**Kick-off: enclosed 500 kW standby diesel generator set**

Hospitals, waterworks and cold stores keep asking us for outdoor standby power. They need a self-contained diesel generator set that stands in the yard and takes over when the mains fail. Plan for 200 sets a year.

**Output and duty**
- 500 kW at power factor 0.8, 277/480 V, three-phase with neutral, 60 Hz.
- Standby duty: regular test runs, and outages that may last days. No overload rating.
- Ready for load 10 s after the site's remote contact closes.

**Site**
- Outdoors in rain, −15 to +40 °C.
- Room on the concrete pad: 5.2 m long and 2.4 m wide with doors shut. Height limit 3.1 m while running.
- Dry mass at most 7 t, for the usual delivery crane.
- Occupied rooms are often close by. Keep at least 85% of the vibration at running speed out of the pad.
- The site provides a fuel tank with feed and return pipes, power cables coming up through the pad, and a 240 V supply good for 32 A continuous.

**Service**
- Routine service from the ground, through doors that open at least 90°.
- Major overhaul on site with a mobile crane.
- Service firms hold exchange engines and alternators, so the joint between the two must follow SAE J617 no. 0 (pilot 647.7 mm, sixteen M12 on 679.5 mm) and SAE J620 no. 18 (pilot 571.5 mm, 15.7 mm deep, six bolts on 542.9 mm).

**Cost**
- Works cost below $110,000 a set.

**Means**
We build engines and electrical machines. We have presses, a winding shop, foundries for iron and light alloys, plastics and rubber moulding, a forge, heat treatment, light and heavy machining, gear cutting, sheet metal, welding, paint and electronics assembly. Regular suppliers cover extrusion, die casting, investment casting, sintered parts and catalogue components.

Please come back with a layout, the reasons for it, and an honest check against this list.

## Design

## What 500 kW asks of the shaft

The engine must feed the alternator's losses and the cooling fan as well as the load. I set it at 559 kW. With 17 kW for the fan and 27 kW of alternator loss, 559 − 17 − 27 = 515 kW remains. That is a thin 3%, on estimates. No overload is asked, but the 559 kW must be proved at 40 °C before release.

At 1800 rpm the torque is 559,000 / 188.5 = 2966 N m. Twelve cylinders of 137.2 bore and 152.4 stroke sweep 27.0 L.

The other load cases are 752 A a phase (625 kVA / (√3 × 480 V)), a cold start in 10 s, and lifting the set by its skid.

## Fitting 27 litres into 5.2 m

| Choice | Taken | Rejected, and why |
|---|---|---|
| Speed | 1800 rpm, four poles | 1200 rpm and six poles need 1.5 times the swept volume, about 40 L |
| Cylinders | V12, 65° | Twelve in line add 6 × 180 = 1080 mm: 5.65 m overall, too long |
| Housing | Floorless sheet enclosure | A 20 ft container is 6.06 m long |
| Alternator | One bearing, front end carried by the flywheel | Two bearings add a bearing, a coupling and an alignment job to every set; the cost aim rules them out |
| Fan drive | Belt, 190:280, 1221 rpm | The same fan at crank speed takes 17 × (1800/1221)³ = 54 kW, leaving 478 kW |
| Air path | Fan blows out through the radiator | Drawing air in through it bathes the alternator in air some 25 K hotter |

Two rods share each crankpin, so the block is only 1200 long. At 13 MPa a piston pushes with 13 × 14,784 mm² = 192 kN. The rod shell bears on 97 × 34 mm, which gives 58 MPa, a load for trimetal shells.

Wet liners can be replaced on site. The exhaust manifold is 1020 long and would grow about 6 mm at 550 °C, while its bolts have 1.5 of play. So it is cast in three sections with slip joints.

## One shaft through two machines

The housings bolt together on the SAE 0 joint. Inside, a 5 mm steel disc joins flywheel and rotor hub. The crankshaft's flanged shell locates the whole line with 0.3 end float, so the alternator's single ball bearing must float in its seat. A second fixed bearing would fight the first as the shaft warms.

Three line bars of 40 × 10 copper carry the current to an 800 A breaker. At a 13.5 bolt hole 265 mm² remains: 752 / 265 = 2.8 A/mm².

## Keeping the shake out of the pad

Engine and alternator stand on two 200 × 90 channels over six spring isolators, each rated 1200 kg at 25 mm deflection. I take the wet set without its enclosure at 5.5 t, or 920 kg a spring on average; the load on the worst one is still to be worked out. Total stiffness is 2.8 kN/mm, so the set bounces at 3.6 Hz. At 30 Hz about 1.5% of the force gets through.

In the lift, the whole set hung at mid-span between the lifting holes would bend the rails to 84 MPa (27 kN × 2630 / 4 / 211,000 mm³ a rail), against 235.

The enclosure stands on the pad by itself and never rides on the springs. The price is flexible joints: a 630 mm exhaust bellows and a sponge frame round the radiator's outlet. For an overhaul the enclosure is to lift off by four eyes, not yet strong enough.

## 340 kW of heat out through one end

I allow 0.6 kW of coolant heat per shaft kilowatt, about 340 kW. At 25 K rise that needs 340 / (1.1 × 25) = 12 m³/s. Air enters through four louvred doors at the alternator end and passes alternator and engine before the radiator. Their blades leave about 1.3 m² free (52 gaps of some 740 × 33), so it enters at over 9 m/s. The discharge screen has 0.70 m² of slots, which means almost 18 m/s there.

The lagged silencer lies under the roof. Upright on the roof, its 1340 length would pass 3.1 m. The ceiling foam stops 290 short of the stack.

## Ten seconds from a cold yard

A 6 kW heater keeps the jacket warm. It takes 25 A and the battery charger 2 A. A 9 kW heater would overrun the 32 A supply. Two 12 V batteries in series feed a 9 kW starter, geared 17:151 to the flywheel.

## What 200 sets a year pays for

The cost aim keeps the enclosure in painted mild steel instead of stainless. It also keeps large castings in sand, and spends tooling only where pieces repeat.

| Pieces per set | Material | Process | What it asks of the shape |
|---|---|---|---|
| Block, 2 heads | Iron GJL-300 | Sand-cast in core packages, portal-milled | Machining stock on the milled faces, still to be added in the patterns |
| Crankshaft | 42CrMo4 | Turned from a forged round, nitrided, ground | Fillets of 7 at mains, 5 at pins |
| 12 rods and caps | 42CrMo4 | Drop-forged, milled | 5° draft from a middle parting |
| 12 pistons | Aluminium A356 | Gravity die-cast, turned | A cored hollow; 2400 a year repay the die |
| Camshaft | 31CrMoV9 | Turned, lobes milled, nitrided | Nitriding leaves the form true, so lobes need no grinding after it |
| 24 inlet, 24 exhaust valves | Stainless 420; nickel alloy 625 | Forged, turned, ground | One shape for both |
| Oil pan, valve covers, aftercooler castings | Aluminium A356 | Sand-cast, milled | Flat joints for gaskets or sealant |
| Laminated cores | M400-50A | Stamped | One section all along |
| 2 skid rails | S235 | Sawn channel, welded | Drilled after stress relief |
| Enclosure panels, 8 doors | DC01, 2 mm | Laser, bent, painted | Flanges stop short of corners |
| 44 louvre blades | DC01, 1.5 mm | Stamped from coil | One plain section; 8800 a year |
| 8 top blades | DC01, 1.5 mm | Laser, bent | Higher back lip, as no blade shelters them |

Each roof slope is one sheet, with no cross joint to leak.

Bought: turbochargers, injection pump, oil and water pumps, radiator and aftercooler cores, fan, damper, starter, batteries, isolators, breaker, silencer, instruments, bearings, seals, hinges and latches.

## Order of assembly

1. Weld the skid and fit its isolators.
2. Build the block: shells, crankshaft, caps, then liners with pistons and rods as packs, camshaft and heads.
3. Add pan, flywheel, gears, pumps, manifolds, belts and turbochargers.
4. Bolt the rotor to the flywheel, pass the stator over it, then fit end shield and exciter.
5. Lower the set onto the skid. Add radiator, cabinet, batteries and wiring.
6. Build the enclosure with its silencer, lower it over the set, join the bellows and hang the doors. Sealing strips go on after the hinges are welded.

## Check against the brief

| Target | Verdict |
|---|---|
| 500 kW | Missed by sum until the pistons are changed, as their crowns would yield at full load (see the weak spots); then to be tested, with 515 kW by sum |
| 480 V, 60 Hz | Four poles at 1800 rpm give 60 Hz; a neutral bar gives 277 V; voltage under load to be tested |
| Load in 10 s | To be tested |
| Outages of days | To be tested; the 800 A breaker must be shown to carry 752 A nonstop in its warm cabinet, or go up a size |
| Rain, −15 to +40 °C | Rain missed by sum: air climbs between the blades at over 9 m/s, and even the largest drops fall at only about 9. The intakes need vanes that catch and drain the water, at some cost in fan pressure. Then to be tested, above all screen pressure drop and rain through the louvres |
| 5.2 × 2.4 × 3.1 m | Met: 4.57 × 2.13 × 2.77 m, over roof edges, drip rail, conduit stub and open rain cap |
| 7 t dry | Met: budget 5.55 t; the pieces add up to about 6.2 t, to be weighed |
| 85% of vibration kept out | To be tested; about 98.5% calculated |
| Doors 90° | Met: 100° |
| Service from the ground | Missed at the radiator: the radiator cap lies 950 in from either side, and higher than the doorways. Coolant must be pumped in from the ground through a coupling behind a door, as a plain filler there would lie below the tank's top and spill. The rest to be tested |
| 32 A supply | Met: 27 A |
| SAE joint | Met: spigot and disc each 0.1 under their bores, bolt circles 679.5 and 542.9, depth 15.7 |
| Overhaul on site | Missed at the lifting points, the rest to be tested. The enclosure lifts off; its eyes bear 4 × 340 = 1360 kg against about 950 kg, but only with equal, vertical pulls, so it needs a spreader frame. Even then two eyes may take the whole load, and their brackets would bend at about 700 MPa (4.7 kN × 72 / 480 mm³) against 235; shared by four, still 350. So the eyes must go up to M16, 2 × 700 = 1400 kg, with each pair on a crossbar from side to side. The engine has lifting plates at its rear only, so its front needs a sling, which can slip: it must get two plates there too, sized for the engine's weight, and the rear pair is still to be checked for it |
| $110,000 | Not costed; the parts list must be priced before release. Served by one alternator bearing, painted mild steel, sand castings and stamped blades |

Weak spots still open:
- The mass is some 12% over budget.
- The main field gives 180 × 50 = 9000 ampere-turns a pole, and rated load is estimated to take 8900. That 1% is no margin: the coils need more turns or current.
- Crank fillet stress is estimated at 280 MPa against 450, and the damper's size awaits a torsional test.
- A356 softens in a hot piston crown: at 260 °C it yields near 35 MPa, and between the pin bosses the crown sees about 80 (13 × 46² / (2 × 13²)). The pistons need an alloy such as AlSi12CuNiMg and a crown sized for it, then an endurance run.
- Noise has no target here, and only part of the ceiling is lined.

The model that follows doesn't yet show the four changes named under rain, service and overhaul, nor the new field and pistons. All six hold up its release: two concern loads on a crane, one keeps water away from 480 V, one spares your staff a ladder beside a hot radiator, and two let the set hold full load.

design.py (build123d, millimetres) builds the pieces and their assembly, and ends with product, the parts list, where each made piece names the folder of its shop programs. Its other words: bodies: what moves as one, the first standing still; joins: how the copies of a body hold; joints: a tree, each at 0 in the pose drawn; stops: copies that meet at the end of a range; loops: pins that close a linkage; couples: gears, screws, belts and cables; followers: pushed along until they touch; springs: their two ends; cables: drawn only; order: each copy with the way it comes from, and how far; show: about six seconds of the product at work; stands: false if it is held, hung or bolted down; mounted: what a wall, door or bench holds; yearly: how many are made in a year; spec: the ratings, loads, sizes and flows of such a product; drives: what moves each axis; harnesses: wires and cables with their ends, holds and runs, cut to length. Part 1 of 9:

FILE: design.py
"""Enclosed standby diesel generator set, 500 kW. x runs from the radiator end, and the near side is -y."""
import math
from collections import namedtuple

from build123d import *


# ============================== Common sizes ==============================
SHEET = 2
CAST_STOCK, FORGED_STOCK, DRILL_POINT = 3, 1.5, 118
SHRINK, BEARING_GRIP, RUNNING = 0.05, 0.02, 0.1  # on the diameter
CORD, CORD_GROOVE, SOFT_GASKET_T, SOFT_GASKET_GAP = 3.5, (4.5, 2.7), 1.5, 1.2  # O-rings are squeezed by 23%, flat rubber by 20%
COARSE_PITCH = {4: 0.7, 5: 0.8, 6: 1, 8: 1.25, 10: 1.5, 12: 1.75, 14: 2, 16: 2, 20: 2.5}
FINE_PITCH = {14: 1.5, 16: 1.5, 18: 1.5, 22: 1.5, 27: 2, 30: 2, 33: 2, 36: 2}
CLEARANCE_HOLE = {4: 4.5, 5: 5.5, 6: 6.6, 6.3: 7, 8: 9, 10: 11, 12: 13.5, 14: 15.5, 16: 17.5, 20: 22}
HEXAGON = {6: (10, 4, 5.2), 8: (13, 5.3, 6.8), 10: (16, 6.4, 8.4), 12: (18, 7.5, 10.8), 16: (24, 10, 14.8), 20: (30, 12.5, 18)}  # across flats, head, nut
SHEET_SCREW, SHEET_SCREW_PILOT = "TAPPING 6.3x16", 5

DC01, S235, IRON, DUCTILE, A356, ALLOY_STEEL = "steel DC01", "mild steel S235", "cast iron GJL-300", "ductile iron", "aluminium A356", "alloy steel 42CrMo4"
BROWN, YELLOW, BLACK, SOOT, RUST = "#96695f paint", "#d9a021 paint", "#1b1c20 paint", "#45403f paint", "#9a4632 paint"

SIDES = (-1, 1)
FRONT, REAR, NEAR, FAR, DOWN, UP = (-1, 0, 0), (1, 0, 0), (0, -1, 0), (0, 1, 0), (0, 0, -1), (0, 0, 1)
HERE, FLIP_X, FLIP_Y, FLIP_Z = [Location()], Rot(180, 0, 0), Rot(0, 180, 0), Rot(0, 0, 180)
SKETCH_PLANES = {"x": Plane.YZ, "y": Plane.XZ, "z": Plane.XY}
AXIS_WAYS = {"x": Vector(REAR), "y": Vector(FAR), "z": Vector(UP)}


# ============================== Places ==============================
def sin(degrees):
    return math.sin(math.radians(degrees))


def cos(degrees):
    return math.cos(math.radians(degrees))


def tan(degrees):
    return math.tan(math.radians(degrees))


def about(size, centre=0):
    return centre - size / 2, centre + size / 2


def inset(span, by):
    return span[0] + by, span[1] - by


def middle(span):
    return (span[0] + span[1]) / 2


def spread(span, count):
    return [span[0] + (span[1] - span[0]) * k / (count - 1) for k in range(count)]


def grid(us, vs):
    return [(u, v) for u in us for v in vs]


def polar(radius, angle, centre=(0, 0)):
    return centre[0] + radius * cos(angle), centre[1] + radius * sin(angle)


def bolt_circle(d, count, start=None, centre=(0, 0)):
    """Places on a circle; they lie astride the first axis unless start is given."""
    return [polar(d / 2, (180 / count if start is None else start) + 360 * k / count, centre) for k in range(count)]


def point(frame, x=0, y=0, z=0):
    return tuple((frame * Pos(x, y, z)).position)


def way(frame, direction=UP):
    return tuple(round(v, 9) + 0.0 for v in Vector(point(frame, *direction)) - frame.position)


def within(frames, *places):
    return [frame * place for frame in frames for place in places]


def facing(direction, points):
    """Frames at these points, with their z along the direction."""
    turn = {UP: Location(), DOWN: FLIP_X, NEAR: Rot(90, 0, 0), FAR: FLIP_Z * Rot(90, 0, 0), FRONT: Rot(0, -90, 0), REAR: Rot(0, 90, 0)}[direction]
    return [Pos(*at) * turn for at in points]


def round_x(count, start=0):
    return [Rot(start + 360 * k / count, 0, 0) for k in range(count)]


# ============================== Sketches ==============================
def rounded_line(corners, radii, closed):
    """Straights through the corners, with an arc at each that has a radius."""
    ends, edges = [], []
    for k, (corner, radius) in enumerate(zip(corners, radii)):
        if not radius:
            ends.append((corner, corner, None))
            continue
        back, on = ((other - corner).normalized() for other in (corners[k - 1], corners[(k + 1) % len(corners)]))
        half = back.get_angle(on) / 2
        first, last = (corner + leg * (radius / tan(half)) for leg in (back, on))
        ends.append((first, last, Edge.make_three_point_arc(first, corner + (back + on).normalized() * (radius / sin(half) - radius), last)))
    for k, (_, last, arc) in enumerate(ends):
        following = ends[(k + 1) % len(ends)][0]
        edges += [arc] if arc else []
        if (closed or k < len(ends) - 1) and (following - last).length > 1e-6:
            edges.append(Edge.make_line(last, following))
    return Wire(edges)


def outline(*corners):
    """A sketch through corners (u, v) or (u, v, radius)."""
    if sum(a[0] * b[1] - a[1] * b[0] for a, b in zip(corners, corners[1:] + corners[:1])) < 0:
        corners = corners[::-1]
    return Face(rounded_line([Vector(*c[:2]) for c in corners], [c[2] if len(c) > 2 else 0 for c in corners], True))


def symmetric(*half):
    return outline(*half, *((-c[0], *c[1:]) for c in half[::-1] if c[0]))


def rectangle(u, v, radius=0):
    return outline((u[0], v[0], radius), (u[1], v[0], radius), (u[1], v[1], radius), (u[0], v[1], radius))


def circle(d, at=(0, 0)):
    return Face(Wire.make_circle(d / 2, Plane((*at, 0))))


def circles(d, places):
    return [circle(d, at) for at in places]


def pierced(sketch, holes):
    return Face(sketch.outer_wire(), [hole.outer_wire() for hole in holes])


def ring(outer, inner, at=(0, 0)):
    return pierced(circle(outer, at), [circle(inner, at)])


def hexagon(across_flats, at=(0, 0)):
    return outline(*bolt_circle(across_flats / cos(30), 6, 0, at))


def wrapped(d_a, a, d_b, b):
    """What a string round two circles encloses."""
    heading, lean = math.degrees(math.atan2(b[1] - a[1], b[0] - a[0])), math.degrees(math.acos((d_a - d_b) / 2 / math.dist(a, b)))
    round_a = [polar(d_a / 2, heading + angle, a) for angle in (lean, 180, -lean)]
    round_b = [polar(d_b / 2, heading + angle, b) for angle in (-lean, 0, lean)]
    return Face(Wire([Edge.make_three_point_arc(*round_a), Edge.make_line(round_a[2], round_b[0]), Edge.make_three_point_arc(*round_b), Edge.make_line(round_b[2], round_a[0])]))


def pattern(sketch, count, start=0):
    return [sketch.rotate(Axis.Z, start + 360 * k / count) for k in range(count)]


def bend_radius(t):
    return t if t < 6 else 1.5 * t


def folded(line, t=SHEET):
    """The section of a bent sheet that lies to the left of the line. A corner may give its inside radius."""
    corners = [Vector(*c[:2]) for c in line]
    normals = [Vector(UP).cross((b - a).normalized()) for a, b in zip(corners, corners[1:])]
    right, left = [], []
    for given, corner, before, after in zip(line, corners, normals[:1] + normals, normals + normals[-1:]):
        inside, turn = given[2] if len(given) > 2 else bend_radius(t), before.cross(after).Z
        other = corner + (before + after) * (t / (1 + before.dot(after)))
        radii = (0, 0) if abs(turn) < 1e-9 else (inside + t, inside) if turn > 0 else (inside, inside + t)
        right.append((corner.X, corner.Y, radii[0]))
        left.append((other.X, other.Y, radii[1]))
    return outline(*right, *left[::-1])


def channel(span, depth, t=SHEET, back=0):
    """The section of a U with its back on v = back; a negative depth turns the legs down."""
    return folded([(span[0], back + depth), (span[0], back), (span[1], back), (span[1], back + depth)][::1 if depth > 0 else -1], t)


# ============================== Features ==============================
def pad(axis, span, sketches, mode=Mode.ADD, at=HERE):
    """Extrudes sketches that lie square to the axis, from one level to the other, in each frame."""
    base = Pos(AXIS_WAYS[axis] * span[0]) * SKETCH_PLANES[axis].location
    prisms = [Solid.extrude(sketch.moved(base), AXIS_WAYS[axis] * (span[1] - span[0])) for sketch in (sketches if isinstance(sketches, list) else [sketches])]
    add([prism.moved(frame) for frame in at for prism in prisms], mode=mode)


def pocket(axis, span, sketches, at=HERE):
    pad(axis, span, sketches, Mode.SUBTRACT, at)


def drafted(axis, span, sketches, mode=Mode.ADD, draft=1.5):
    """Extrudes sketches so that they narrow from the first level to the second."""
    base = Pos(AXIS_WAYS[axis] * span[0]) * SKETCH_PLANES[axis].location
    for sketch in sketches if isinstance(sketches, list) else [sketches]:
        face, reach = sketch.moved(base), AXIS_WAYS[axis] * (span[1] - span[0])
        add(Solid.extrude_taper(face if face.normal_at().dot(reach) > 0 else -face, reach, draft), mode=mode)


def turned(axis, profile, centre=(0, 0), mode=Mode.ADD, at=HERE):
    """Revolves a profile of (radius, level) or (radius, level, fillet)."""
    plane, along = SKETCH_PLANES[axis], AXIS_WAYS[axis]
    origin = plane.from_local_coords(tuple(centre))
    solid = Solid.revolve(outline(*profile).moved(Plane(origin, x_dir=plane.x_dir, z_dir=plane.x_dir.cross(along)).location), 360, Axis(origin, along))
    add([solid.moved(frame) for frame in at], mode=mode)


def stepped(start, *steps, bore=0):
    """The profile of a shaft from a level through (diameter, level) steps."""
    levels = [start, *(level for _, level in steps)]
    return [(bore / 2, start), *((d / 2, z) for (d, end), begin in zip(steps, levels) for z in (begin, end)), (bore / 2, levels[-1])]


def swept(route, radius, section, mode=Mode.ADD):
    """Sweeps a section along straights and bends."""
    corners = [Vector(at) for at in route]
    path = rounded_line(corners, [0, *[radius] * (len(route) - 2), 0], False)
    add(Solid.sweep(section.moved(Plane(corners[0], z_dir=corners[1] - corners[0]).location), path), mode=mode)


def drillings(d, lines):
    add([Solid.make_cylinder(d / 2, math.dist(a, b), Plane(a, z_dir=Vector(b) - Vector(a))) for a, b in lines], mode=Mode.SUBTRACT)


def blind_drilling(d, start, end):
    depth = math.dist(start, end)
    turned("z", [(0, 0), (d / 2, 0), (d / 2, depth), (0, depth + d / 2 / tan(DRILL_POINT / 2))], mode=Mode.SUBTRACT, at=[Plane(start, z_dir=Vector(end) - Vector(start)).location])


def o_ring(bore):
    with BuildPart() as seal:
        Torus((bore + CORD) / 2, CORD / 2)
    return seal.part


def relief(t=SHEET):
    """How far a flange stops short of a corner."""
    return bend_radius(t) + t + 1


def flange(start, end, inward, direction, depth, t=SHEET):
    """Folds a flange toward direction on the edge from start to end, of a sheet that lies inward of it."""
    plane, run = Plane(start, x_dir=inward, z_dir=Vector(inward).cross(Vector(direction))), Vector(end) - Vector(start)
    add(Solid.extrude(folded([(0, depth), (0, 0), (relief(t) + 1, 0)], t).moved(plane.location), run))


def tray(x, z, depth, t=SHEET, section=None):
    """A panel with its face on y = 0 and four flanges toward +y."""
    pad("z", inset(z, relief(t)), section or channel(x, depth, t))
    for level, inward in zip(z, (UP, DOWN)):
        flange(*((end, 0, level) for end in inset(x, relief(t))), inward, FAR, depth, t)


# ============================== Parts list, fastenings and mechanism ==============================
Piece = namedtuple("Piece", "entry places make")
Screws = namedtuple("Screws", "d length places through into hole")
PIECES, FASTENINGS, BODIES = {}, {}, {"frame": []}
JOINS, JOINTS, STOPS, LOOPS, COUPLES, FOLLOWERS, SPRINGS, DRIVES = [], [], [], [], [], [], [], []


def listed(name, places, entry):
    def register(make):
        PIECES[name] = Piece(entry, list(places), make)
        return make
    return register


def made(name, material, finish, places, **more):
    return listed(name, places, {"folder": name.lower().replace(" ", "_"), "material": material, "finish": finish, **more})


def bought(name, sold_as, material, finish, grams, places, **more):
    return listed(name, places, {"bought": sold_as, "material": material, "finish": finish, "grams": grams, **more})


def thread(d, start, end, male=True, fine=False):
    """Ends are points, or levels on the z axis."""
    start, end = (at if isinstance(at, tuple) else (0, 0, at) for at in (start, end))
    return {"male": male, "d": d, "pitch": (FINE_PITCH if fine else COARSE_PITCH)[d], "from": start, "to": end}


def make_screw(standard, d, length):
    with BuildPart() as screw:
        if standard == "ISO4017":
            pad("z", (0, HEXAGON[d][1]), hexagon(HEXAGON[d][0]))
        elif standard == "ISO4762":
            pad("z", (0, d), circle({4: 7, 5: 8.5, 6: 10, 8: 13, 10: 16}.get(d, 1.5 * d)))
            pocket("z", (0.45 * d, d), hexagon(round(0.8 * d)))
        elif standard != "ISO4026":
            turned("z", [(0, 0), (0.95 * d, 0), (0.95 * d, 0.5 * d), (0.6 * d, 0.8 * d), (0, 0.8 * d)])
        tip, taper = (0.1 * d, 0.8 * d) if standard == "TAPPING" else (0.45 * d, 0.05 * d)
        turned("z", [(0, 0), (d / 2, 0), (d / 2, taper - length), (tip, -length), (0, -length)])
    return screw.part


def make_nut(d):
    with BuildPart() as nut:
        pad("z", (0, HEXAGON[d][2]), pierced(hexagon(HEXAGON[d][0]), [circle(d)]))
    return nut.part


def make_dowel(d, length):
    with BuildPart() as dowel:
        pad("z", (0, length), circle(d))
    return dowel.part


def screws(name, size, places, through, into, grip=None):
    """Standard screws, with the pieces that get a clearance hole and those that get the thread. In a bought unit that begins after the grip."""
    standard, sizes = size.split()
    d, length = (float(v) if "." in v else int(v) for v in sizes.lstrip("M").split("x"))
    FASTENINGS[name] = Screws(d, length, places, through, into, CLEARANCE_HOLE[d])
    listed(name, places, {"bought": size})(lambda: make_screw(standard, d, length))
    for unit in into if grip else []:
        own = within([PIECES[unit].places[0].inverse()], *places[:len(places) // len(PIECES[unit].places)])
        PIECES[unit].entry.setdefault("threads", []).extend(thread(d, point(at, z=-grip), point(at, z=-length - 2 * COARSE_PITCH[d]), False) for at in own)


def nuts(name, d, places):
    listed(name, places, {"bought": f"ISO4032 M{d}"})(lambda: make_nut(d))


def dowels(name, d, length, places):
    listed(name, places, {"bought": f"ISO2338 {d}x{length}"})(lambda: make_dowel(d, length))


def holes_in(name, places):
    """The screw holes of a piece, in its own frame: place, diameter, depth, and whether it is tapped."""
    holes = {}
    for kind in FASTENINGS.values():
        if name in kind.through or name in kind.into:
            tapped = name in kind.into
            d = kind.hole if not tapped else kind.d if kind.d in COARSE_PITCH else SHEET_SCREW_PILOT
            for place in within([frame.inverse() for frame in places], *kind.places):
                holes[tuple(round(v, 2) + 0.0 for v in (*place.position, *way(place)))] = place, d, kind.length + tapped * 3.5 * COARSE_PITCH.get(kind.d, 0), tapped
    return holes


def holes_near(name, part):
    room = part.bounding_box()
    return [hole for hole in holes_in(name, PIECES[name].places).values()
            if all(min(a, b) <= high + 1 and max(a, b) >= low - 1 for a, b, low, high in zip(point(hole[0]), point(hole[0], z=-hole[2]), room.min, room.max))]


def drill(name, builder):
    """Cuts the holes of all screws that pass through the piece or go into it."""
    drills = [Solid.make_cylinder(d / 2, depth, Plane(place * Pos(0, 0, -depth))) for place, d, depth, _ in holes_near(name, builder.part)]
    if drills:
        add(drills, mode=Mode.SUBTRACT)


def placed(name):
    shape = PIECES[name].make()
    return [shape.moved(place) for place in PIECES[name].places]


def each(*names):
    """The copies of these pieces; a name with a number or an @ stands for itself."""
    return [copy for name in names for copy in ([f"{name}-{k + 1}" for k in range(len(PIECES[name].places))] if name in PIECES else [name])]


def share(k, count, *names):
    """The k-th of so many equal shares of each piece's copies."""
    return [copy for name in names for copies in [each(name)] for copy in copies[k * len(copies) // count:(k + 1) * len(copies) // count]]


def join(how, first, *others):
    """Joins copies to those of each other piece, shared out evenly between them."""
    for other in others:
        ours, theirs = (each(v) if isinstance(v, str) else v for v in (first, other))
        count = max(len(ours), len(theirs))
        JOINS.extend([ours[k * len(ours) // count], theirs[k * len(theirs) // count], how] for k in range(count))


def joint(name, kind, on, copies, at, axis, **more):
    BODIES[name] = each(*copies)
    JOINTS.append({"name": name, "type": kind, "on": on, "moves": name, "at": at, "axis": axis, **more})


def put(direction, travel, *names):
    return {"put": each(*names), "from": direction, "travel": travel}


def group(name, first, *steps):
    return {"group": name, "steps": [{"put": each(first)}, *steps]}


def along_axes(*names, travel=None, direction=UP):
    """Steps that bring each copy in along its own z, or another of its directions; screws come from their length away."""
    steps = {}
    for copy in each(*names):
        name, _, k = copy.rpartition("-")
        steps.setdefault((name, way(PIECES[name].places[int(k) - 1], direction)), []).append(copy)
    return [put(heading, travel or FASTENINGS[name].length + 2, *copies) for (name, heading), copies in steps.items()]


def sideways(name, outward, travel=None):
    """Steps for screws in a corner, which come onto their axes from the side. outward gives the moves that lead from a place into the open."""
    return [{"put": [copy], "path": [tuple(Vector(way(place)) * (travel or FASTENINGS[name].length + 2)), *outward(place.position)]} for copy, place in zip(each(name), PIECES[name].places)]


def to_its_side(at):
    return [(0, math.copysign(500, at.Y), 0)]


# ============================== Enclosure ==============================
LENGTH, WIDTH, EAVE = 4550, 1900, 2200
SIDE_Y, WALL = WIDTH / 2, 50
RAIL_H, BAND_Z, BAND_BEND, SPLICE_X = 190, 1815, 3, 2455
POST_H, POST_Z = BAND_Z - RAIL_H, (RAIL_H + BAND_Z) / 2
FRONT_POST_W, REAR_POST_END = 200, 300
OPENING_W, OPENING_Z = 1180, (605, 1700)
DOORWAY_W, DOOR_PITCH, SEAL_LIP = 840, 1000, 20
DOOR_X = [990 + DOOR_PITCH * k for k in range(4)]
ROOF_SLOPE, ROOF_Y, ROOF_X, ROOF_LIP, RIDGE_W = 2, SIDE_Y + 21, (-12, LENGTH + 12), 25, 160
RIB_X, RIB_FOOT, RIB_FLANGE = [375 + 340 * k for k in range(12)], 2095, 40
ANCHOR_HOLE = 14
STACK_AT, STACK_D, STACK_TOP = (middle(RIB_X[6:8]), 535), 220, 2525
THIMBLE_D, LINING_SETBACK = STACK_D + 60, 400
EYE_AT, EYE_BRACKET_T = grid((1130, LENGTH - 1010), about(1740)), 6
ROOF_FITTING_T, LINING_T, SCREEN_T = 4, 25, 1.5
CONDUIT_D, CONDUIT_WALL, CONDUIT_BEND, LAMP_CONDUIT_BEND = 20, 1.5, 40, 60
CONDUIT_AT = (2650, -SIDE_Y, 1975)
CONDUIT_STUB = [(0, 25, 0), (0, -35, 0), (10, -150, -75), (45, -185, -15)]
LAMP_AT, JUNCTION_AT = (RIB_X[5], -600), (RIB_X[8], 700)
LAMP_CONDUIT = [(*at, RIB_FOOT - 40) for at in ((JUNCTION_AT[0], JUNCTION_AT[1] - 36), (JUNCTION_AT[0], LAMP_AT[1]), (LAMP_AT[0] + 50, LAMP_AT[1]))]
WALL_STUD_AT = (3760, SIDE_Y - SHEET, RAIL_H / 2)


def roof_z(y):
    """The underside of the roof."""
    return EAVE - SHEET + (ROOF_Y - abs(y)) * tan(ROOF_SLOPE)


def on_roof(x, y):
    return Pos(x, y, roof_z(y)) * Rot(-math.copysign(ROOF_SLOPE, y), 0, 0) * Pos(0, 0, SHEET)


def both_walls(x, z):
    """A frame on the near wall, and the same turned over for the far wall."""
    return [Pos(x, -SIDE_Y, z), Pos(x, SIDE_Y, z) * FLIP_X]


def on_both_walls(places, proud=0):
    return [frame for side in SIDES for frame in facing((0, side, 0), [(x, side * (SIDE_Y + proud), z) for x, z in places])]


END_WALLS = [Rot(0, 0, -90), Pos(LENGTH, 0, 0) * Rot(0, 0, 90)]
CORNERS = [Pos(x, y, RAIL_H / 2) * Rot(0, 0, 90 * k) for k, (x, y) in enumerate(((0, -SIDE_Y), (LENGTH, -SIDE_Y), (LENGTH, SIDE_Y), (0, SIDE_Y)))]


def foot_rail(name, span, flanges):
    foot, top = about(RAIL_H)
    with BuildPart() as rail:
        pad("x", flanges, folded([(WALL, top), (0, top, 2 * SHEET), (0, foot, 2 * SHEET), (WALL, foot)]))
        pad("y", (0, SHEET), rectangle(span, inset(about(RAIL_H), 8)))
        pocket("z", about(RAIL_H), circles(ANCHOR_HOLE, [(x, 28) for x in spread(inset(flanges, 80), 3)]))
        drill(name, rail)
    return rail.part


@made("Front side rail", DC01, BROWN, both_walls(0, RAIL_H / 2))
def make_front_side_rail():
    return foot_rail("Front side rail", (0, SPLICE_X), (0, SPLICE_X))


@made("Rear side rail", DC01, BROWN, both_walls(0, RAIL_H / 2))
def make_rear_side_rail():
    return foot_rail("Rear side rail", (SPLICE_X, LENGTH), (SPLICE_X, LENGTH))


@made("End rail", DC01, BROWN, within(END_WALLS, Pos(0, 0, RAIL_H / 2)))
def make_end_rail():
    return foot_rail("End rail", about(WIDTH - 2 * SHEET), about(WIDTH - 2 * WALL - 2))


@made("Rail corner", DC01, BROWN, CORNERS)
def make_rail_corner():
    with BuildPart() as corner:
        pad("z", about(RAIL_H - 30), folded([(SHEET, 60), (SHEET, SHEET), (60, SHEET)]))
        drill("Rail corner", corner)
    return corner.part


@made("Rail splice", DC01, BROWN, both_walls(SPLICE_X, RAIL_H / 2))
def make_rail_splice():
    with BuildPart() as splice:
        pad("y", (SHEET, 2 * SHEET), rectangle(about(160), about(RAIL_H - 30), 5))
    return splice.part


@made("Band splice", DC01, BROWN, both_walls(SPLICE_X, 1978))
def make_band_splice():
    with BuildPart() as splice:
        pad("y", (SHEET, 2 * SHEET), rectangle(about(110), about(190), 5))
        drill("Band splice", splice)
    return splice.part


def corner_post(side_leg, end_leg, lip):
    """The corner lies on the z axis, with the legs along +x and +y."""
    jamb = [(side_leg, WALL - SHEET), (side_leg + lip, WALL - SHEET)] if lip else [(side_leg, WALL)]
    with BuildPart() as post:
        pad("z", inset(about(POST_H), relief()), folded([(WALL, end_leg), (0, end_leg), (0, 0), (side_leg, 0), *jamb]))
        for z, inward in zip(about(POST_H), (UP, DOWN)):
            flange((WALL + 12, 0, z), (side_leg - relief(), 0, z), inward, FAR, 30)
            flange((0, WALL + 12, z), (0, end_leg - relief(), z), inward, REAR, 30)
    return post.part


@made("Front corner post", DC01, BROWN, both_walls(0, POST_Z))
def make_front_corner_post():
    return corner_post(FRONT_POST_W, SIDE_Y - OPENING_W / 2, 0)


@made("Rear corner post", DC01, BROWN, within(both_walls(LENGTH, POST_Z), FLIP_Y))
def make_rear_corner_post():
    return corner_post(LENGTH - DOOR_X[-1] - DOORWAY_W / 2, REAR_POST_END, SEAL_LIP)


@made("Filler panel", DC01, BROWN, both_walls(0, POST_Z))
def make_filler_panel():
    first, last = FRONT_POST_W, DOOR_X[0] - DOORWAY_W / 2
    with BuildPart() as panel:
        tray((first, last), about(POST_H), 30, section=folded([(first, WALL), (first, 0), (last, 0), (last, WALL - SHEET), (last + SEAL_LIP, WALL - SHEET)]))
    return panel.part


@made("Door post", DC01, BROWN, [both_walls(x + DOOR_PITCH / 2, POST_Z)[side] for side in (0, 1) for x in DOOR_X[:-1]])
def make_door_post():
    half, back = (DOOR_PITCH - DOORWAY_W) / 2, WALL - SHEET
    with BuildPart() as post:
        tray((-half, half), about(POST_H), 30, section=folded([(-half - SEAL_LIP, back), (-half, back), (-half, 0), (half, 0), (half, back), (half + SEAL_LIP, back)]))
    return post.part


def end_panel(width, span):
    with BuildPart() as panel:
        tray(about(width), span, WALL)
    return panel.part


@made("Sill panel", DC01, BROWN, END_WALLS[:1])
def make_sill_panel():
    return end_panel(OPENING_W, (RAIL_H, OPENING_Z[0]))


@made("Lintel panel", DC01, BROWN, END_WALLS[:1])
def make_lintel_panel():
    return end_panel(OPENING_W, (OPENING_Z[1], BAND_Z))


@made("Rear panel", DC01, BROWN, END_WALLS[1:])
def make_rear_panel():
    return end_panel(WIDTH - 2 * REAR_POST_END, (RAIL_H, BAND_Z))


def side_band(name, span, side):
    inner, outer = side * (SIDE_Y - WALL), side * SIDE_Y
    with BuildPart() as band:
        pad("x", span, folded([(inner, BAND_Z), (outer, BAND_Z, BAND_BEND), (outer, roof_z(outer), BAND_BEND), (inner, roof_z(inner))][::side]))
        pocket("z", about(10, BAND_Z), circle(STAY_PIN_D + 0.3, STAY_PIVOT), DOORWAYS)
        if side < 0:
            pocket("y", about(10, outer), circle(CONDUIT_D + 0.2, CONDUIT_AT[::2]))
        drill(name, band)
    return band.part


@made("Near front band", DC01, BROWN, HERE)
def make_near_front_band():
    return side_band("Near front band", (0, SPLICE_X), -1)


@made("Near rear band", DC01, BROWN, HERE)
def make_near_rear_band():
    return side_band("Near rear band", (SPLICE_X, LENGTH), -1)


@made("Far front band", DC01, BROWN, HERE)
def make_far_front_band():
    return side_band("Far front band", (0, SPLICE_X), 1)


@made("Far rear band", DC01, BROWN, HERE)
def make_far_rear_band():
    return side_band("Far rear band", (SPLICE_X, LENGTH), 1)


def gable(name, foot, depth):
    """A web across the enclosure, with a foot, a tab for each side band and a flange under each roof slope."""
    edge, clear, gap = SIDE_Y - SHEET, SIDE_Y - WALL - 2, relief()
    with BuildPart() as web:
        pad("y", (0, SHEET), symmetric((edge - gap, foot + gap), (edge - gap, roof_z(edge - gap) - gap), (0, roof_z(0) - gap)))
        flange((-clear, 0, foot), (clear, 0, foot), UP, FAR, depth)
        for side in SIDES:
            flange((side * edge, 0, foot + gap), (side * edge, 0, EAVE - 25), (-side, 0, 0), FAR, depth)
            flange(*((side * y, 0, roof_z(y)) for y in (10, clear)), (-side * sin(ROOF_SLOPE), 0, -cos(ROOF_SLOPE)), FAR, depth)
        drill(name, web)
    return web.part


@made("End band", DC01, BROWN, END_WALLS)
def make_end_band():
    return gable("End band", BAND_Z, WALL)


@made("Roof rib", DC01, BROWN, [Pos(x - RIB_FLANGE / 2, 0, 0) * END_WALLS[0] for x in RIB_X])
def make_roof_rib():
    return gable("Roof rib", RIB_FOOT, RIB_FLANGE)


def roof_sheet(name, side):
    eave = side * (ROOF_Y - SHEET)
    with BuildPart() as sheet:
        pad("x", ROOF_X, folded([(side, roof_z(side)), (eave, roof_z(eave)), (eave, EAVE - ROOF_LIP)][::side]))
        pocket("z", about(10), circle(CLEARANCE_HOLE[12]), [on_roof(*at) for at in EYE_AT])
        pocket("z", about(10), circle(THIMBLE_D + 4), [on_roof(*STACK_AT)])
        drill(name, sheet)
    return sheet.part


@made("Near roof sheet", DC01, BROWN, HERE)
def make_near_roof_sheet():
    return roof_sheet("Near roof sheet", -1)


@made("Far roof sheet", DC01, BROWN, HERE)
def make_far_roof_sheet():
    return roof_sheet("Far roof sheet", 1)


@made("Ridge cap", DC01, BROWN, HERE)
def make_ridge_cap():
    with BuildPart() as cap:
        pad("x", ROOF_X, folded([(y, roof_z(y) + SHEET / cos(ROOF_SLOPE)) for y in spread(about(RIDGE_W), 3)]))
    return cap.part


@made("Roof saddle", S235, SOOT, [on_roof(2500, -560)])
def make_roof_saddle():
    with BuildPart() as saddle:
        pad("y", about(260), channel(about(160), -95, ROOF_FITTING_T, 95))
    return saddle.part


@made("Roof cleat", S235, SOOT, [on_roof(2815, -750)])
def make_roof_cleat():
    with BuildPart() as cleat:
        pad("x", about(285), folded([(0, 55), (0, 0), (50, 0)], ROOF_FITTING_T))
    return cleat.part


@made("Conduit stub", S235, "zinc steel", [Pos(*CONDUIT_AT)])
def make_conduit_stub():
    with BuildPart() as stub:
        swept(CONDUIT_STUB, CONDUIT_BEND, ring(CONDUIT_D, CONDUIT_D - 2 * CONDUIT_WALL))
    return stub.part


EYES = [on_roof(x, y) * Rot(0, 0, 180 * (y > 0)) for x, y in EYE_AT]


@bought("Lifting eye", "long-shank lifting eye M12 x 24, 340 kg, zinc-plated", "forged steel C15E", "zinc steel", 163, EYES, threads=[thread(12, -24, 0)])
def make_lifting_eye():
    with BuildPart() as eye:
        turned("z", stepped(-24, (12, 0), (30, 10)))
        add(Solid.make_torus(21, 6, Plane.XZ.shift_origin((0, 0, 29))))
    return eye.part


@made("Lifting bracket", S235, BROWN, within(EYES, Pos(0, 0, -2 * SHEET)))
def make_lifting_bracket():
    """It lies under the band's top flange, and is welded to its web."""
    wall = (EYE_AT[1][1] + SHEET - SIDE_Y - SHEET * sin(ROOF_SLOPE)) / cos(ROOF_SLOPE)
    with BuildPart() as bracket:
        pad("x", about(80), folded([(30, 0), (wall, 0), polar(110, -90 - ROOF_SLOPE, (wall, 0))], EYE_BRACKET_T))
        pocket("z", about(20), circle(CLEARANCE_HOLE[12]))
    return bracket.part


nuts("Lifting eye nut", 12, within(EYES, Pos(0, 0, -2 * SHEET - EYE_BRACKET_T) * FLIP_X))


@made("Ceiling lining", "foam", "#4d4a3d plastic", [Pos(0, 0, RIB_FOOT - LINING_T)])
def make_ceiling_lining():
    """Its corner is cut back from the hot stack."""
    front, rear, (near, far), x, y = RIB_X[7] - 40, RIB_X[11] + 40, about(WIDTH - 160), STACK_AT[0] + LINING_SETBACK, STACK_AT[1] - LINING_SETBACK
    edge = outline((front, near), (rear, near), (rear, far), (x, far), (x, y, 150), (front, y))
    with BuildPart() as lining:
        pad("z", (0, LINING_T), pierced(edge, [rectangle(about(120, JUNCTION_AT[0]), about(170, JUNCTION_AT[1]), 20)]))
    return lining.part


def conduit_box(name, builder):
    """A round box under a rib, with two ears along y."""
    pad("z", (-56, 0), circle(100))
    pad("z", (-4, 0), rectangle(about(24), about(150), 8))
    drill(name, builder)


@bought("Ceiling lamp", "vapour-tight caged LED lamp 24 V 10 W on a box with a switch and a conduit hub", "aluminium A380", "#55534c paint", 1500, [Pos(*LAMP_AT, RIB_FOOT)])
def make_ceiling_lamp():
    with BuildPart() as lamp:
        conduit_box("Ceiling lamp", lamp)
        pad("x", (40, 70), circle(28, (0, -40)))
        pocket("x", (50, 70), circle(CONDUIT_D, (0, -40)))
        turned("z", [(0, -56), (42, -56), (42, -230, 40), (0, -230)])
        pad("y", about(4), symmetric((48, -56), (48, -237, 44)), at=[Rot(0, 0, 60 * k) for k in range(3)])
        pad("z", about(4), circle(98), at=[Pos(0, 0, z) for z in (-100, -140, -180)])
    return lamp.part


@bought("Junction box", "round conduit box 100 with cover, gland, hub and two-way terminal", "aluminium A380", "#55534c paint", 380, [Pos(*JUNCTION_AT, RIB_FOOT)])
def make_junction_box():
    with BuildPart() as box:
        conduit_box("Junction box", box)
        pad("y", (-56, -40), circle(28, (0, -40)))
        pocket("y", (-56, -36), circle(CONDUIT_D, (0, -40)))
    return box.part


@made("Lamp conduit", S235, "zinc steel", HERE)
def make_lamp_conduit():
    with BuildPart() as conduit:
        swept(LAMP_CONDUIT, LAMP_CONDUIT_BEND, ring(CONDUIT_D, CONDUIT_D - 2 * CONDUIT_WALL))
    return conduit.part


@bought("Earth stud", "weld stud M10 x 25 with a foot 22, for earthing", "mild steel", "copper", 28, facing(NEAR, [WALL_STUD_AT]), threads=[thread(10, 4, 29)])
def make_earth_stud():
    with BuildPart() as stud:
        turned("z", stepped(0, (22, 4), (10, 29)))
    return stud.part


nuts("Earth stud nut", 10, within(PIECES["Earth stud"].places, Pos(0, 0, 4)))

SCREEN_H, SCREEN_DEPTH, SCREEN_SLOT, SCREEN_PITCH = OPENING_Z[1] - OPENING_Z[0] - 6, 42, (122, 18), (129, 26)
DISCHARGE = END_WALLS[0] * Pos(0, 0, middle(OPENING_Z))


@made("Discharge screen", DC01, "#2e2826 paint", within([DISCHARGE], *(Pos(x, SCREEN_DEPTH, 0) for x in about(-OPENING_W / 2))))
def make_discharge_screen():
    slots = [rectangle(about(SCREEN_SLOT[0], x), about(SCREEN_SLOT[1], z)) for x, z in grid(spread(about(3 * SCREEN_PITCH[0]), 4), spread(about(39 * SCREEN_PITCH[1]), 40))]
    with BuildPart() as screen:
        pad("y", (0, SCREEN_T), pierced(rectangle(about(OPENING_W / 2 - 4), about(SCREEN_H)), slots))
    return screen.part


@made("Screen angle", DC01, BROWN, within([DISCHARGE, DISCHARGE * FLIP_Y], Pos(OPENING_W / 2, 0, 0)))
def make_screen_angle():
    with BuildPart() as angle:
        pad("z", about(SCREEN_H), folded([(0, 6), (0, SCREEN_DEPTH), (-36, SCREEN_DEPTH)]))
    return angle.part


@made("Screen upright", DC01, BROWN, [DISCHARGE])
def make_screen_upright():
    with BuildPart() as upright:
        pad("z", about(SCREEN_H), channel(about(50), SCREEN_DEPTH - 2, back=2))
    return upright.part


# Doors. A doorway's frame lies on the ground under its middle, with y pointing inward.
DOOR_W, DOOR_Z, DOOR_T, DOOR_SWING = 828, (196, 1809), 40, 100
HINGE_AT, HINGE_L, HINGE_T, KNUCKLES = (3 - DOORWAY_W / 2, -4), 1590, 1.5, 31
RECESS_W, RECESS_Z, RECESS_SILL = 756, (868, 1125), 925
LOUVRE_W, LOUVRE_PITCH, BLADE_T = 740, 84, 1.5
LOUVRE_BANKS = (((235, 835), 7), ((1180, 1725), 6))  # opening and blades
LATCH_AT, CAM_T, CAM_REACH = (308, DOOR_T - SHEET, 1080), 4, 108
STAY_PIVOT, STAY_L, STAY_PIN_D = (-220, 24), 330, 8
AJAR = (5, 5.5, 1.5, 9, 0, 0, 0, 0)
LEVER_TURNED = (25, 0, 15, 30, 90, 90, 90, 90)  # 0 is free, 90 latched
DOORWAYS = [Pos(x, side * SIDE_Y, 0) * Rot(0, 0, 180 * (side > 0)) for side in SIDES for x in DOOR_X]


def swung(angle):
    return Pos(*HINGE_AT) * Rot(0, 0, -angle) * Pos(*HINGE_AT).inverse()


def stay_pin_x(angle):
    """Where the stay's pin lies along the door's slot."""
    x, y, _ = point(swung(angle).inverse(), *STAY_PIVOT)
    return x + math.sqrt(STAY_L ** 2 - (y - STAY_PIVOT[1]) ** 2)


def stay_place(angle):
    x, y, _ = point(swung(angle), stay_pin_x(angle), STAY_PIVOT[1])
    return Pos(*STAY_PIVOT, DOOR_Z[1] + 0.5) * Rot(0, 0, math.degrees(math.atan2(y - STAY_PIVOT[1], x - STAY_PIVOT[0])))


DOORS = [doorway * swung(angle) for doorway, angle in zip(DOORWAYS, AJAR)]
PLAIN_DOORS, LOUVRED_DOORS = DOORS[0:2] + DOORS[4:6], DOORS[2:4] + DOORS[6:8]
LATCHES = within(DOORS, *facing(NEAR, [LATCH_AT]))
LEVERS = [latch * Rot(0, 0, -angle) for latch, angle in zip(LATCHES, LEVER_TURNED)]
STAYS = [doorway * stay_place(angle) for doorway, angle in zip(DOORWAYS, AJAR)]
RIVET_AT, RIVET_D = grid(spread(about(670), 5), (RECESS_Z[0] - 16, RECESS_Z[1] + 26)), 5


def door_leaf(openings):
    slot, radius = sorted(map(stay_pin_x, (0, DOOR_SWING))), STAY_PIN_D / 2 + 0.15
    with BuildPart() as door:
        tray(about(DOOR_W), DOOR_Z, DOOR_T)
        pocket("y", (0, SHEET), [rectangle(about(RECESS_W), RECESS_Z, 3), *openings])
        pocket("z", about(10, DOOR_Z[1]), rectangle((slot[0] - STAY_PIN_D / 2, slot[1] + 12), about(2 * radius, STAY_PIVOT[1]), radius))
    return door.part


@made("Plain door", DC01, BROWN, PLAIN_DOORS)
def make_plain_door():
    return door_leaf(circles(RIVET_D + 0.1, RIVET_AT))


@made("Louvred door", DC01, BROWN, LOUVRED_DOORS)
def make_louvred_door():
    return door_leaf([rectangle(about(LOUVRE_W), opening, 3) for opening, _ in LOUVRE_BANKS])


@made("Door recess", DC01, BROWN, DOORS)
def make_door_recess():
    (foot, top), floor = RECESS_Z, LATCH_AT[1]
    with BuildPart() as recess:
        pad("x", inset(about(DOOR_W), relief()), folded([(SHEET, top + 40), (SHEET, top), (floor, top), (floor, RECESS_SILL), (SHEET, foot), (SHEET, foot - 29)]))
        pocket("y", (0, DOOR_T), [circle(22.5, LATCH_AT[::2]), *circles(RIVET_D + 0.1, RIVET_AT)])
    return recess.part


@listed("Recess rivet", within(PLAIN_DOORS, *facing(NEAR, [(x, 0, z) for x, z in RIVET_AT])), {"bought": f"RIVET {RIVET_D}x{2 * SHEET}"})
def make_recess_rivet():
    with BuildPart() as rivet:
        turned("z", [(0, 2.5), (3, 2.5), (4.2, 1.3), (4.2, 0), (RIVET_D / 2, 0), (RIVET_D / 2, -2 * SHEET), (3.7, -2 * SHEET), (3, -6.5), (0, -6.5)])
    return rivet.part


def louvre_blade(height):
    with BuildPart() as blade:
        pad("x", about(LOUVRE_W + 40), folded([(34, height), (34, 66), (0, 22), (0, 0)], BLADE_T))
    return blade.part


@made("Louvre blade", DC01, BROWN, within(LOUVRED_DOORS, *(Pos(0, SHEET, z[0] + LOUVRE_PITCH * k - 4) for z, count in LOUVRE_BANKS for k in range(count - 1))))
def make_louvre_blade():
    return louvre_blade(80)


@made("Top louvre blade", DC01, BROWN, within(LOUVRED_DOORS, *(Pos(0, SHEET, z[0] + LOUVRE_PITCH * (count - 1) - 4) for z, count in LOUVRE_BANKS)))
def make_top_louvre_blade():
    """Its back lip is higher, as no blade shelters it."""
    return louvre_blade(105)


@made("Drip rail", DC01, BROWN, DOORWAYS)
def make_drip_rail():
    with BuildPart() as rail:
        pad("x", about(DOOR_PITCH - 4), folded([(-32, BAND_Z + 3), (0, BAND_Z + 15), (0, BAND_Z + 55)]))
        drill("Drip rail", rail)
    return rail.part


@bought("Door seal", "self-adhesive sealing strip 18 x 10, 4.9 m", "rubber EPDM", "black rubber", 520, DOORWAYS)
def make_door_seal():
    x, z = about(DOORWAY_W - 4), (RAIL_H, BAND_Z)
    with BuildPart() as seal:  # as the shut door squeezes it
        pad("y", (DOOR_T, WALL - SHEET), pierced(rectangle(x, z), [rectangle(inset(x, 18), inset(z, 18))]))
    return seal.part


def hinge_leaf(side):
    """The fixed leaf (-1) has the pin and the odd knuckles."""
    (x, y), pitch = HINGE_AT, HINGE_L / KNUCKLES
    leaf = sorted((x + side * 3, x + side * (3 - HINGE_T)))
    knuckles = [Pos(0, 0, POST_Z - HINGE_L / 2 + pitch * (k + 0.5)) for k in range(side > 0, KNUCKLES, 2)]
    with BuildPart() as hinge:
        pad("z", about(HINGE_L, POST_Z), rectangle(leaf, (y + 4.5, y + 30)))
        pad("z", about(pitch - 0.3), [circle(7, HINGE_AT), rectangle(leaf, (y + 1, y + 5))], at=knuckles)
        pad("z", about(HINGE_L, POST_Z), circle(3 + 0.1 * (side > 0), HINGE_AT), Mode.SUBTRACT if side > 0 else Mode.ADD)
    return hinge.part


DOOR_HINGE, DOOR_LATCH = "continuous hinge 60 x 1.5, 1590 long, plain steel, undrilled", "quarter-turn L-handle 95 with friction spring, barrel M22, square 8"


@bought("Hinge fixed leaf", DOOR_HINGE, "mild steel", "#b5a49c paint", 870, DOORWAYS)
def make_hinge_fixed_leaf():
    return hinge_leaf(-1)


@bought("Hinge moving leaf", DOOR_HINGE, "mild steel", "#b5a49c paint", 715, DOORS)
def make_hinge_moving_leaf():
    return hinge_leaf(1)


@bought("Latch housing", DOOR_LATCH, "zinc", "chrome", 70, LATCHES, threads=[thread(22, -12, 0, fine=True)])
def make_latch_housing():
    with BuildPart() as housing:
        turned("z", stepped(-12, (22, 0), (34, 8), bore=14.1))
    return housing.part


@bought("Latch lever", DOOR_LATCH, "zinc", "chrome", 150, LEVERS, threads=[thread(8, -26.2, -12.2 - CAM_T)])
def make_latch_lever():
    with BuildPart() as lever:
        turned("z", stepped(-26.2, (8, -12.2), (14, 8), (22, 46)))
        pad("z", (-12.2 - CAM_T, -12.2), rectangle(about(8.2), about(8.2)))
        pad("x", about(15), outline((0, 30), (0, 45), (-60, 48, 60), (-110, 44, 3), (-110, 36, 3), (-55, 38, 60)))
    return lever.part


@bought("Latch ring nut", "panel nut M22 x 1.5", "brass", "zinc steel", 10, within(LATCHES, Pos(0, 0, -SHEET - 5)), threads=[thread(22, 0, 5, False, True)])
def make_panel_nut():
    with BuildPart() as nut:
        pad("z", (0, 5), pierced(hexagon(27), [circle(22)]))
    return nut.part


@made("Latch cam", S235, "zinc steel", within(LEVERS, Pos(0, 0, -12.2 - CAM_T)))
def make_latch_cam():
    with BuildPart() as cam:
        pad("z", (0, CAM_T), pierced(rectangle(about(26), (-13, CAM_REACH), 8), [rectangle(about(8.4), about(8.4))]))
    return cam.part


nuts("Latch cam nut", 8, within(LEVERS, Pos(0, 0, -12.2 - CAM_T) * FLIP_X))


@bought("Door stay", "sliding door stay 330 with a riveted slide pin", "steel", "zinc steel", 275, STAYS, threads=[thread(6, 5, 0, False)])
def make_door_stay():
    with BuildPart() as stay:
        pad("z", (0, 5), pierced(rectangle((-10, STAY_L + 10), about(20), 10), [circle(6)]))
        pad("z", (-8, 0), circle(STAY_PIN_D, (STAY_L, 0)))
    return stay.part

@bought("Stay screw", "low-head shoulder screw 8 x 3, M6", "steel", "zinc steel", 6, within(STAYS, Pos(0, 0, 5)), threads=[thread(6, -5, 0)])
def make_stay_screw():
    with BuildPart() as screw:
        turned("z", stepped(-5, (6, 0), (STAY_PIN_D, 2.6), (14, 6)))
        pocket("z", (3, 6), hexagon(4))
    return screw.part


SIDE_RAILS, BANDS = ["Front side rail", "Rear side rail"], ["Near front band", "Near rear band", "Far front band", "Far rear band"]
CORNER_X, RAIL_SCREW_Z = (30, LENGTH - 30), spread(about(110, RAIL_H / 2), 3)
screws("Rail corner screw", SHEET_SCREW, on_both_walls(grid(CORNER_X, RAIL_SCREW_Z)) + within(END_WALLS, *facing(NEAR, [(x, 0, z) for x, z in grid(about(WIDTH - 60), RAIL_SCREW_Z)])),
       [*SIDE_RAILS, "End rail"], ["Rail corner"])
screws("Band splice screw", SHEET_SCREW, on_both_walls(grid(about(64, SPLICE_X), about(136, 1978))), BANDS, ["Band splice"])
screws("Band corner screw", SHEET_SCREW, on_both_walls(grid(CORNER_X, spread((1895, 2151), 5))), BANDS, ["End band"])
screws("Rib screw", SHEET_SCREW, on_both_walls(grid(RIB_X, (2125, 2151))), BANDS, ["Roof rib"])
screws("Drip rail screw", SHEET_SCREW, on_both_walls([(x + u, BAND_Z + 38) for x in DOOR_X for u in spread(about(900), 4)], SHEET), ["Drip rail"], BANDS)
screws("Roof screw", SHEET_SCREW, [on_roof(x, y) for x, y in grid(spread((60, LENGTH - 60), 6), about(WIDTH - WALL))], ["Near roof sheet", "Far roof sheet"], BANDS)
screws("Lamp box screw", SHEET_SCREW, facing(DOWN, [(x, y + v, RIB_FOOT - 4) for x, y in (LAMP_AT, JUNCTION_AT) for v in about(128)]), ["Ceiling lamp", "Junction box"], ["Roof rib"])

LEAVES = [f"{kind} door-{2 * side + k}" for side in (0, 1) for kind in ("Plain", "Louvred") for k in (1, 2)]
for side, (front_band, rear_band) in enumerate((BANDS[:2], BANDS[2:])):
    uprights = share(side, 2, "Front corner post", "Filler panel", "Door post", "Rear corner post")
    join("weld", uprights[:3], f"Front side rail-{side + 1}", front_band)
    join("weld", uprights[3:], f"Rear side rail-{side + 1}", rear_band)
    join("glue", share(side, 2, "Door seal"), uprights[1:5], uprights[2:6])
    join("weld", share(side, 2, "Hinge fixed leaf"), uprights[1 + side:5 + side])
join("weld", "Rail splice", *SIDE_RAILS)
join("weld", each("Front corner post", "Sill panel"), "End rail-1")
join("weld", each("Front corner post", "Lintel panel"), "End band-1")
join("weld", each("Rear corner post", "Rear panel"), "End rail-2", "End band-2")
join("weld", "Lifting bracket", each(*BANDS[::2], *BANDS[1::2]))
join("weld", each("Ridge cap", "Roof saddle", "Roof cleat"), "Near roof sheet")
join("weld", "Ridge cap", "Far roof sheet")
join("weld", "Conduit stub", "Near rear band")
join("weld", "Earth stud", "Rear side rail-2")
join("weld", "Screen angle", "Front corner post")
join("weld", "Discharge screen", "Screen angle", "Screen upright")
join("weld", "Louvred door", "Louvre blade", "Top louvre blade", [f"Door recess-{k}" for k in (3, 4, 7, 8)])
join("weld", "Hinge moving leaf", LEAVES)
join("glue", "Ceiling lining", each("Roof rib")[7:])
join("crimp", "Lamp conduit", "Ceiling lamp", "Junction box")

HANG_DOORS = []
for k, (leaf, door, ajar, turn) in enumerate(zip(LEAVES, DOORS, AJAR, LEVER_TURNED)):
    n, like = k + 1, int(leaf[-1]) - 1
    blades, rivets = (share(like, 4, "Louvre blade", "Top louvre blade"), []) if leaf.startswith("Louvred") else ([], share(like, 4, "Recess rivet"))
    joint(f"door {n}", "hinge", "frame", [leaf, *blades, *rivets, *share(k, 8, "Door recess", "Hinge moving leaf", "Latch housing", "Latch ring nut")],
          point(door, *HINGE_AT, POST_Z), DOWN, range=[-ajar, DOOR_SWING - ajar], holds_by="hand", after={f"latch {n}": turn})
    joint(f"latch {n}", "hinge", f"door {n}", share(k, 8, "Latch lever", "Latch cam", "Latch cam nut"), point(LATCHES[k]), way(LATCHES[k]),
          range=[turn - 90, turn], holds_by=share(k, 8, "Latch housing", "Latch lever"), after={f"door {n}": -ajar})
    joint(f"stay {n}", "hinge", "frame", share(k, 8, "Door stay", "Stay screw"), point(STAYS[k], z=5), UP)
    LOOPS.append({"between": [f"door {n}", f"stay {n}"], "type": "slot", "at": point(STAYS[k], STAY_L, 0, -1.5), "axis": UP, "along": way(door, REAR)})
    STOPS += [{"joint": f"door {n}", "at": DOOR_SWING - ajar, "between": [leaf, f"Door stay-{n}"]}, {"joint": f"door {n}", "at": -ajar, "between": [leaf, f"Door seal-{n}"]}]
    outside, inside = way(door, NEAR), way(door, FAR)
    HANG_DOORS += [group(f"leaf {n}", leaf, put(inside, 60, f"Door recess-{n}", *blades), *along_axes(*rivets, travel=10),
                         put(outside, 80, *share(k, 8, "Latch housing", "Latch lever")), *(put(inside, 30, copy) for copy in share(k, 8, "Latch ring nut", "Latch cam", "Latch cam nut")),
                         put(way(door, FRONT), 20, *share(k, 8, "Hinge fixed leaf", "Hinge moving leaf")), put(UP, 20, f"Door stay-{n}")),
                   put(way(DOORWAYS[k], NEAR), 120, f"@leaf {n}"), put(UP, 15, f"Stay screw-{n}")]
    if turn == 90:  # on a shut door the cam goes on from inside
        HANG_DOORS += [HANG_DOORS[-3]["steps"].pop(-4), HANG_DOORS[-3]["steps"].pop(-3)]
HANG_DOORS.append({"put": each("Door seal"), "in_place": "wound"})  # run from the coil round the open doorways, once the hinges are welded

BUILD_ENCLOSURE = [
    put(NEAR, 80, "Rear side rail-1"), put(FRONT, 80, "End rail-1"), put(REAR, 80, "End rail-2"), put(FAR, 80, "Front side rail-2"), put(FAR, 80, "Rear side rail-2"),
    *along_axes("Rail corner", travel=120, direction=(1, 1, 0)), *along_axes("Rail corner screw"), *along_axes("Rail splice", travel=80, direction=FAR),
    *along_axes("Earth stud", "Earth stud nut", travel=80), put(UP, 50, "Front corner post", "Rear corner post", "Door post"),
    *along_axes("Filler panel", "Sill panel", "Rear panel", travel=80, direction=NEAR), put(UP, 50, "End band"), put(FRONT, 80, "Lintel panel"),
    group("conduit band", "Near rear band", put(NEAR, 50, "Conduit stub")), put(NEAR, 80, "Near front band"), put(NEAR, 80, "@conduit band"), put(FAR, 100, "Roof rib"),
    put(FAR, 80, "Far front band"), put(FAR, 80, "Far rear band"), *along_axes("Band splice", "Lifting bracket", travel=80, direction=FAR),
    *along_axes("Band corner screw", "Band splice screw", "Rib screw"), *along_axes("Drip rail", travel=80, direction=NEAR), *along_axes("Drip rail screw"),
    group("screen", "Screen upright", put(REAR, 30, "Discharge screen"), put(FRONT, 60, "Screen angle")), put(FRONT, 80, "@screen"),
    put(DOWN, 50, "Ceiling lining"), put(DOWN, 80, "Junction box"), *along_axes(*share(1, 2, "Lamp box screw"), travel=80),
    group("light", "Lamp conduit", put(FRONT, 30, "Ceiling lamp")), {"put": ["@light"], "path": [(0, -25, 0), (0, 0, -80)]}, *along_axes(*share(0, 2, "Lamp box screw"), travel=260),
    put(UP, 60, "Near roof sheet", "Far roof sheet"), put(UP, 30, "Ridge cap", "Roof saddle", "Roof cleat"), *along_axes("Roof screw"), *along_axes("Lifting eye", "Lifting eye nut", travel=30)]


# ============================== Engine: block and crank train ==============================
# The engine's frame lies on the crank axis at the block's front face. A bank's z runs up the bores
ENGINE_X, CRANK_Z = 940, 680
ENGINE = Pos(ENGINE_X, 0, CRANK_Z)
BORE, STROKE, ROD_L, HALF_VEE, CYLINDER_PITCH, THROWS = 137.2, 152.4, 262, 32.5, 180, 6
BLOCK_L, BULKHEAD, ROD_W = 1200, 40, 44
PAN_RAIL_Z, PAN_RAIL_Y, PAN_RAIL_T, SKIRT_Y, RIB_FACE_Y, CRANKCASE_R, VALLEY_Z = -120, 225, 22, 184, 196, 172, 365
DECK, DECK_Y, GASKET_T = 429, (-110, 170), 2
MAIN_X, THROW_X = spread(about(THROWS * CYLINDER_PITCH, BLOCK_L / 2), THROWS + 1), spread(about((THROWS - 1) * CYLINDER_PITCH, BLOCK_L / 2), THROWS)
BORE_X = [x - BLOCK_L / 2 for x in THROW_X]
BORE_AT = grid(BORE_X, [0])
MAIN_D, MAIN_SEAT_D, MAIN_CAP, MAIN_BOLT_Y, SHELL_W = 120, 126, (230, 110), 85, 34
THRUST_D, THRUST_SEAT_W, END_FLOAT = 156, 42, 0.3
TANG, TANG_X = (2, 5), (4, 12)
CRANKPIN_D, BIG_END_D, BIG_END_W, ROD_CAP_H, ROD_BOLT_Y, ROD_BOLT_SEAT, ROD_BOLT_PILOT = 97, 102, 146, 36, 62, 23, (15, 8)
WEB_X, NOSE_D, NOSE_X, CRANK_FLANGE_D, CRANK_FLANGE_X, PILOT_PLAY = (ROD_W + 0.2, 66), 90, -112, 160, 1260, 0.03
MAIN_FILLET, PIN_FILLET, BIG_END_CHAMFER = 7, 5, 2  # at 13 MPa the nitrided fillets see 280 and 260 MPa with torsion, and bear 450
ROD_FACES, SMALL_END_D, ROD_OILWAY_D = about(ROD_W - 0.2), 56, 6
PIN_D, PIN_L, PIN_BORE, PIN_PLAY, BUSH_PLAY = 50, 112, 22, 0.02, 0.05
CIRCLIP_GROOVE = (53, (PIN_L / 2 + 0.2, PIN_L / 2 + 2.35))  # DIN 472, 50 x 2
CROWN_H, SKIRT_H, BOWL, RING_Z, RING_H, RING_DEPTH, RING_GAP, DRAIN_D = 90, 60, (90, 24), (46, 59, 72), 3.5, 5.5, 0.7, 3
SKIRT_D, LAND_D, TOP_LAND_D = BORE - 0.28, BORE - 0.7, BORE - 1  # at full load they gain 0.20, 0.40 and 0.58 on the liner
LINER_D, LINER_SEAT_D, LINER_FLANGE, LINER_PROUD = 154, 158, (168, 10), 0.12
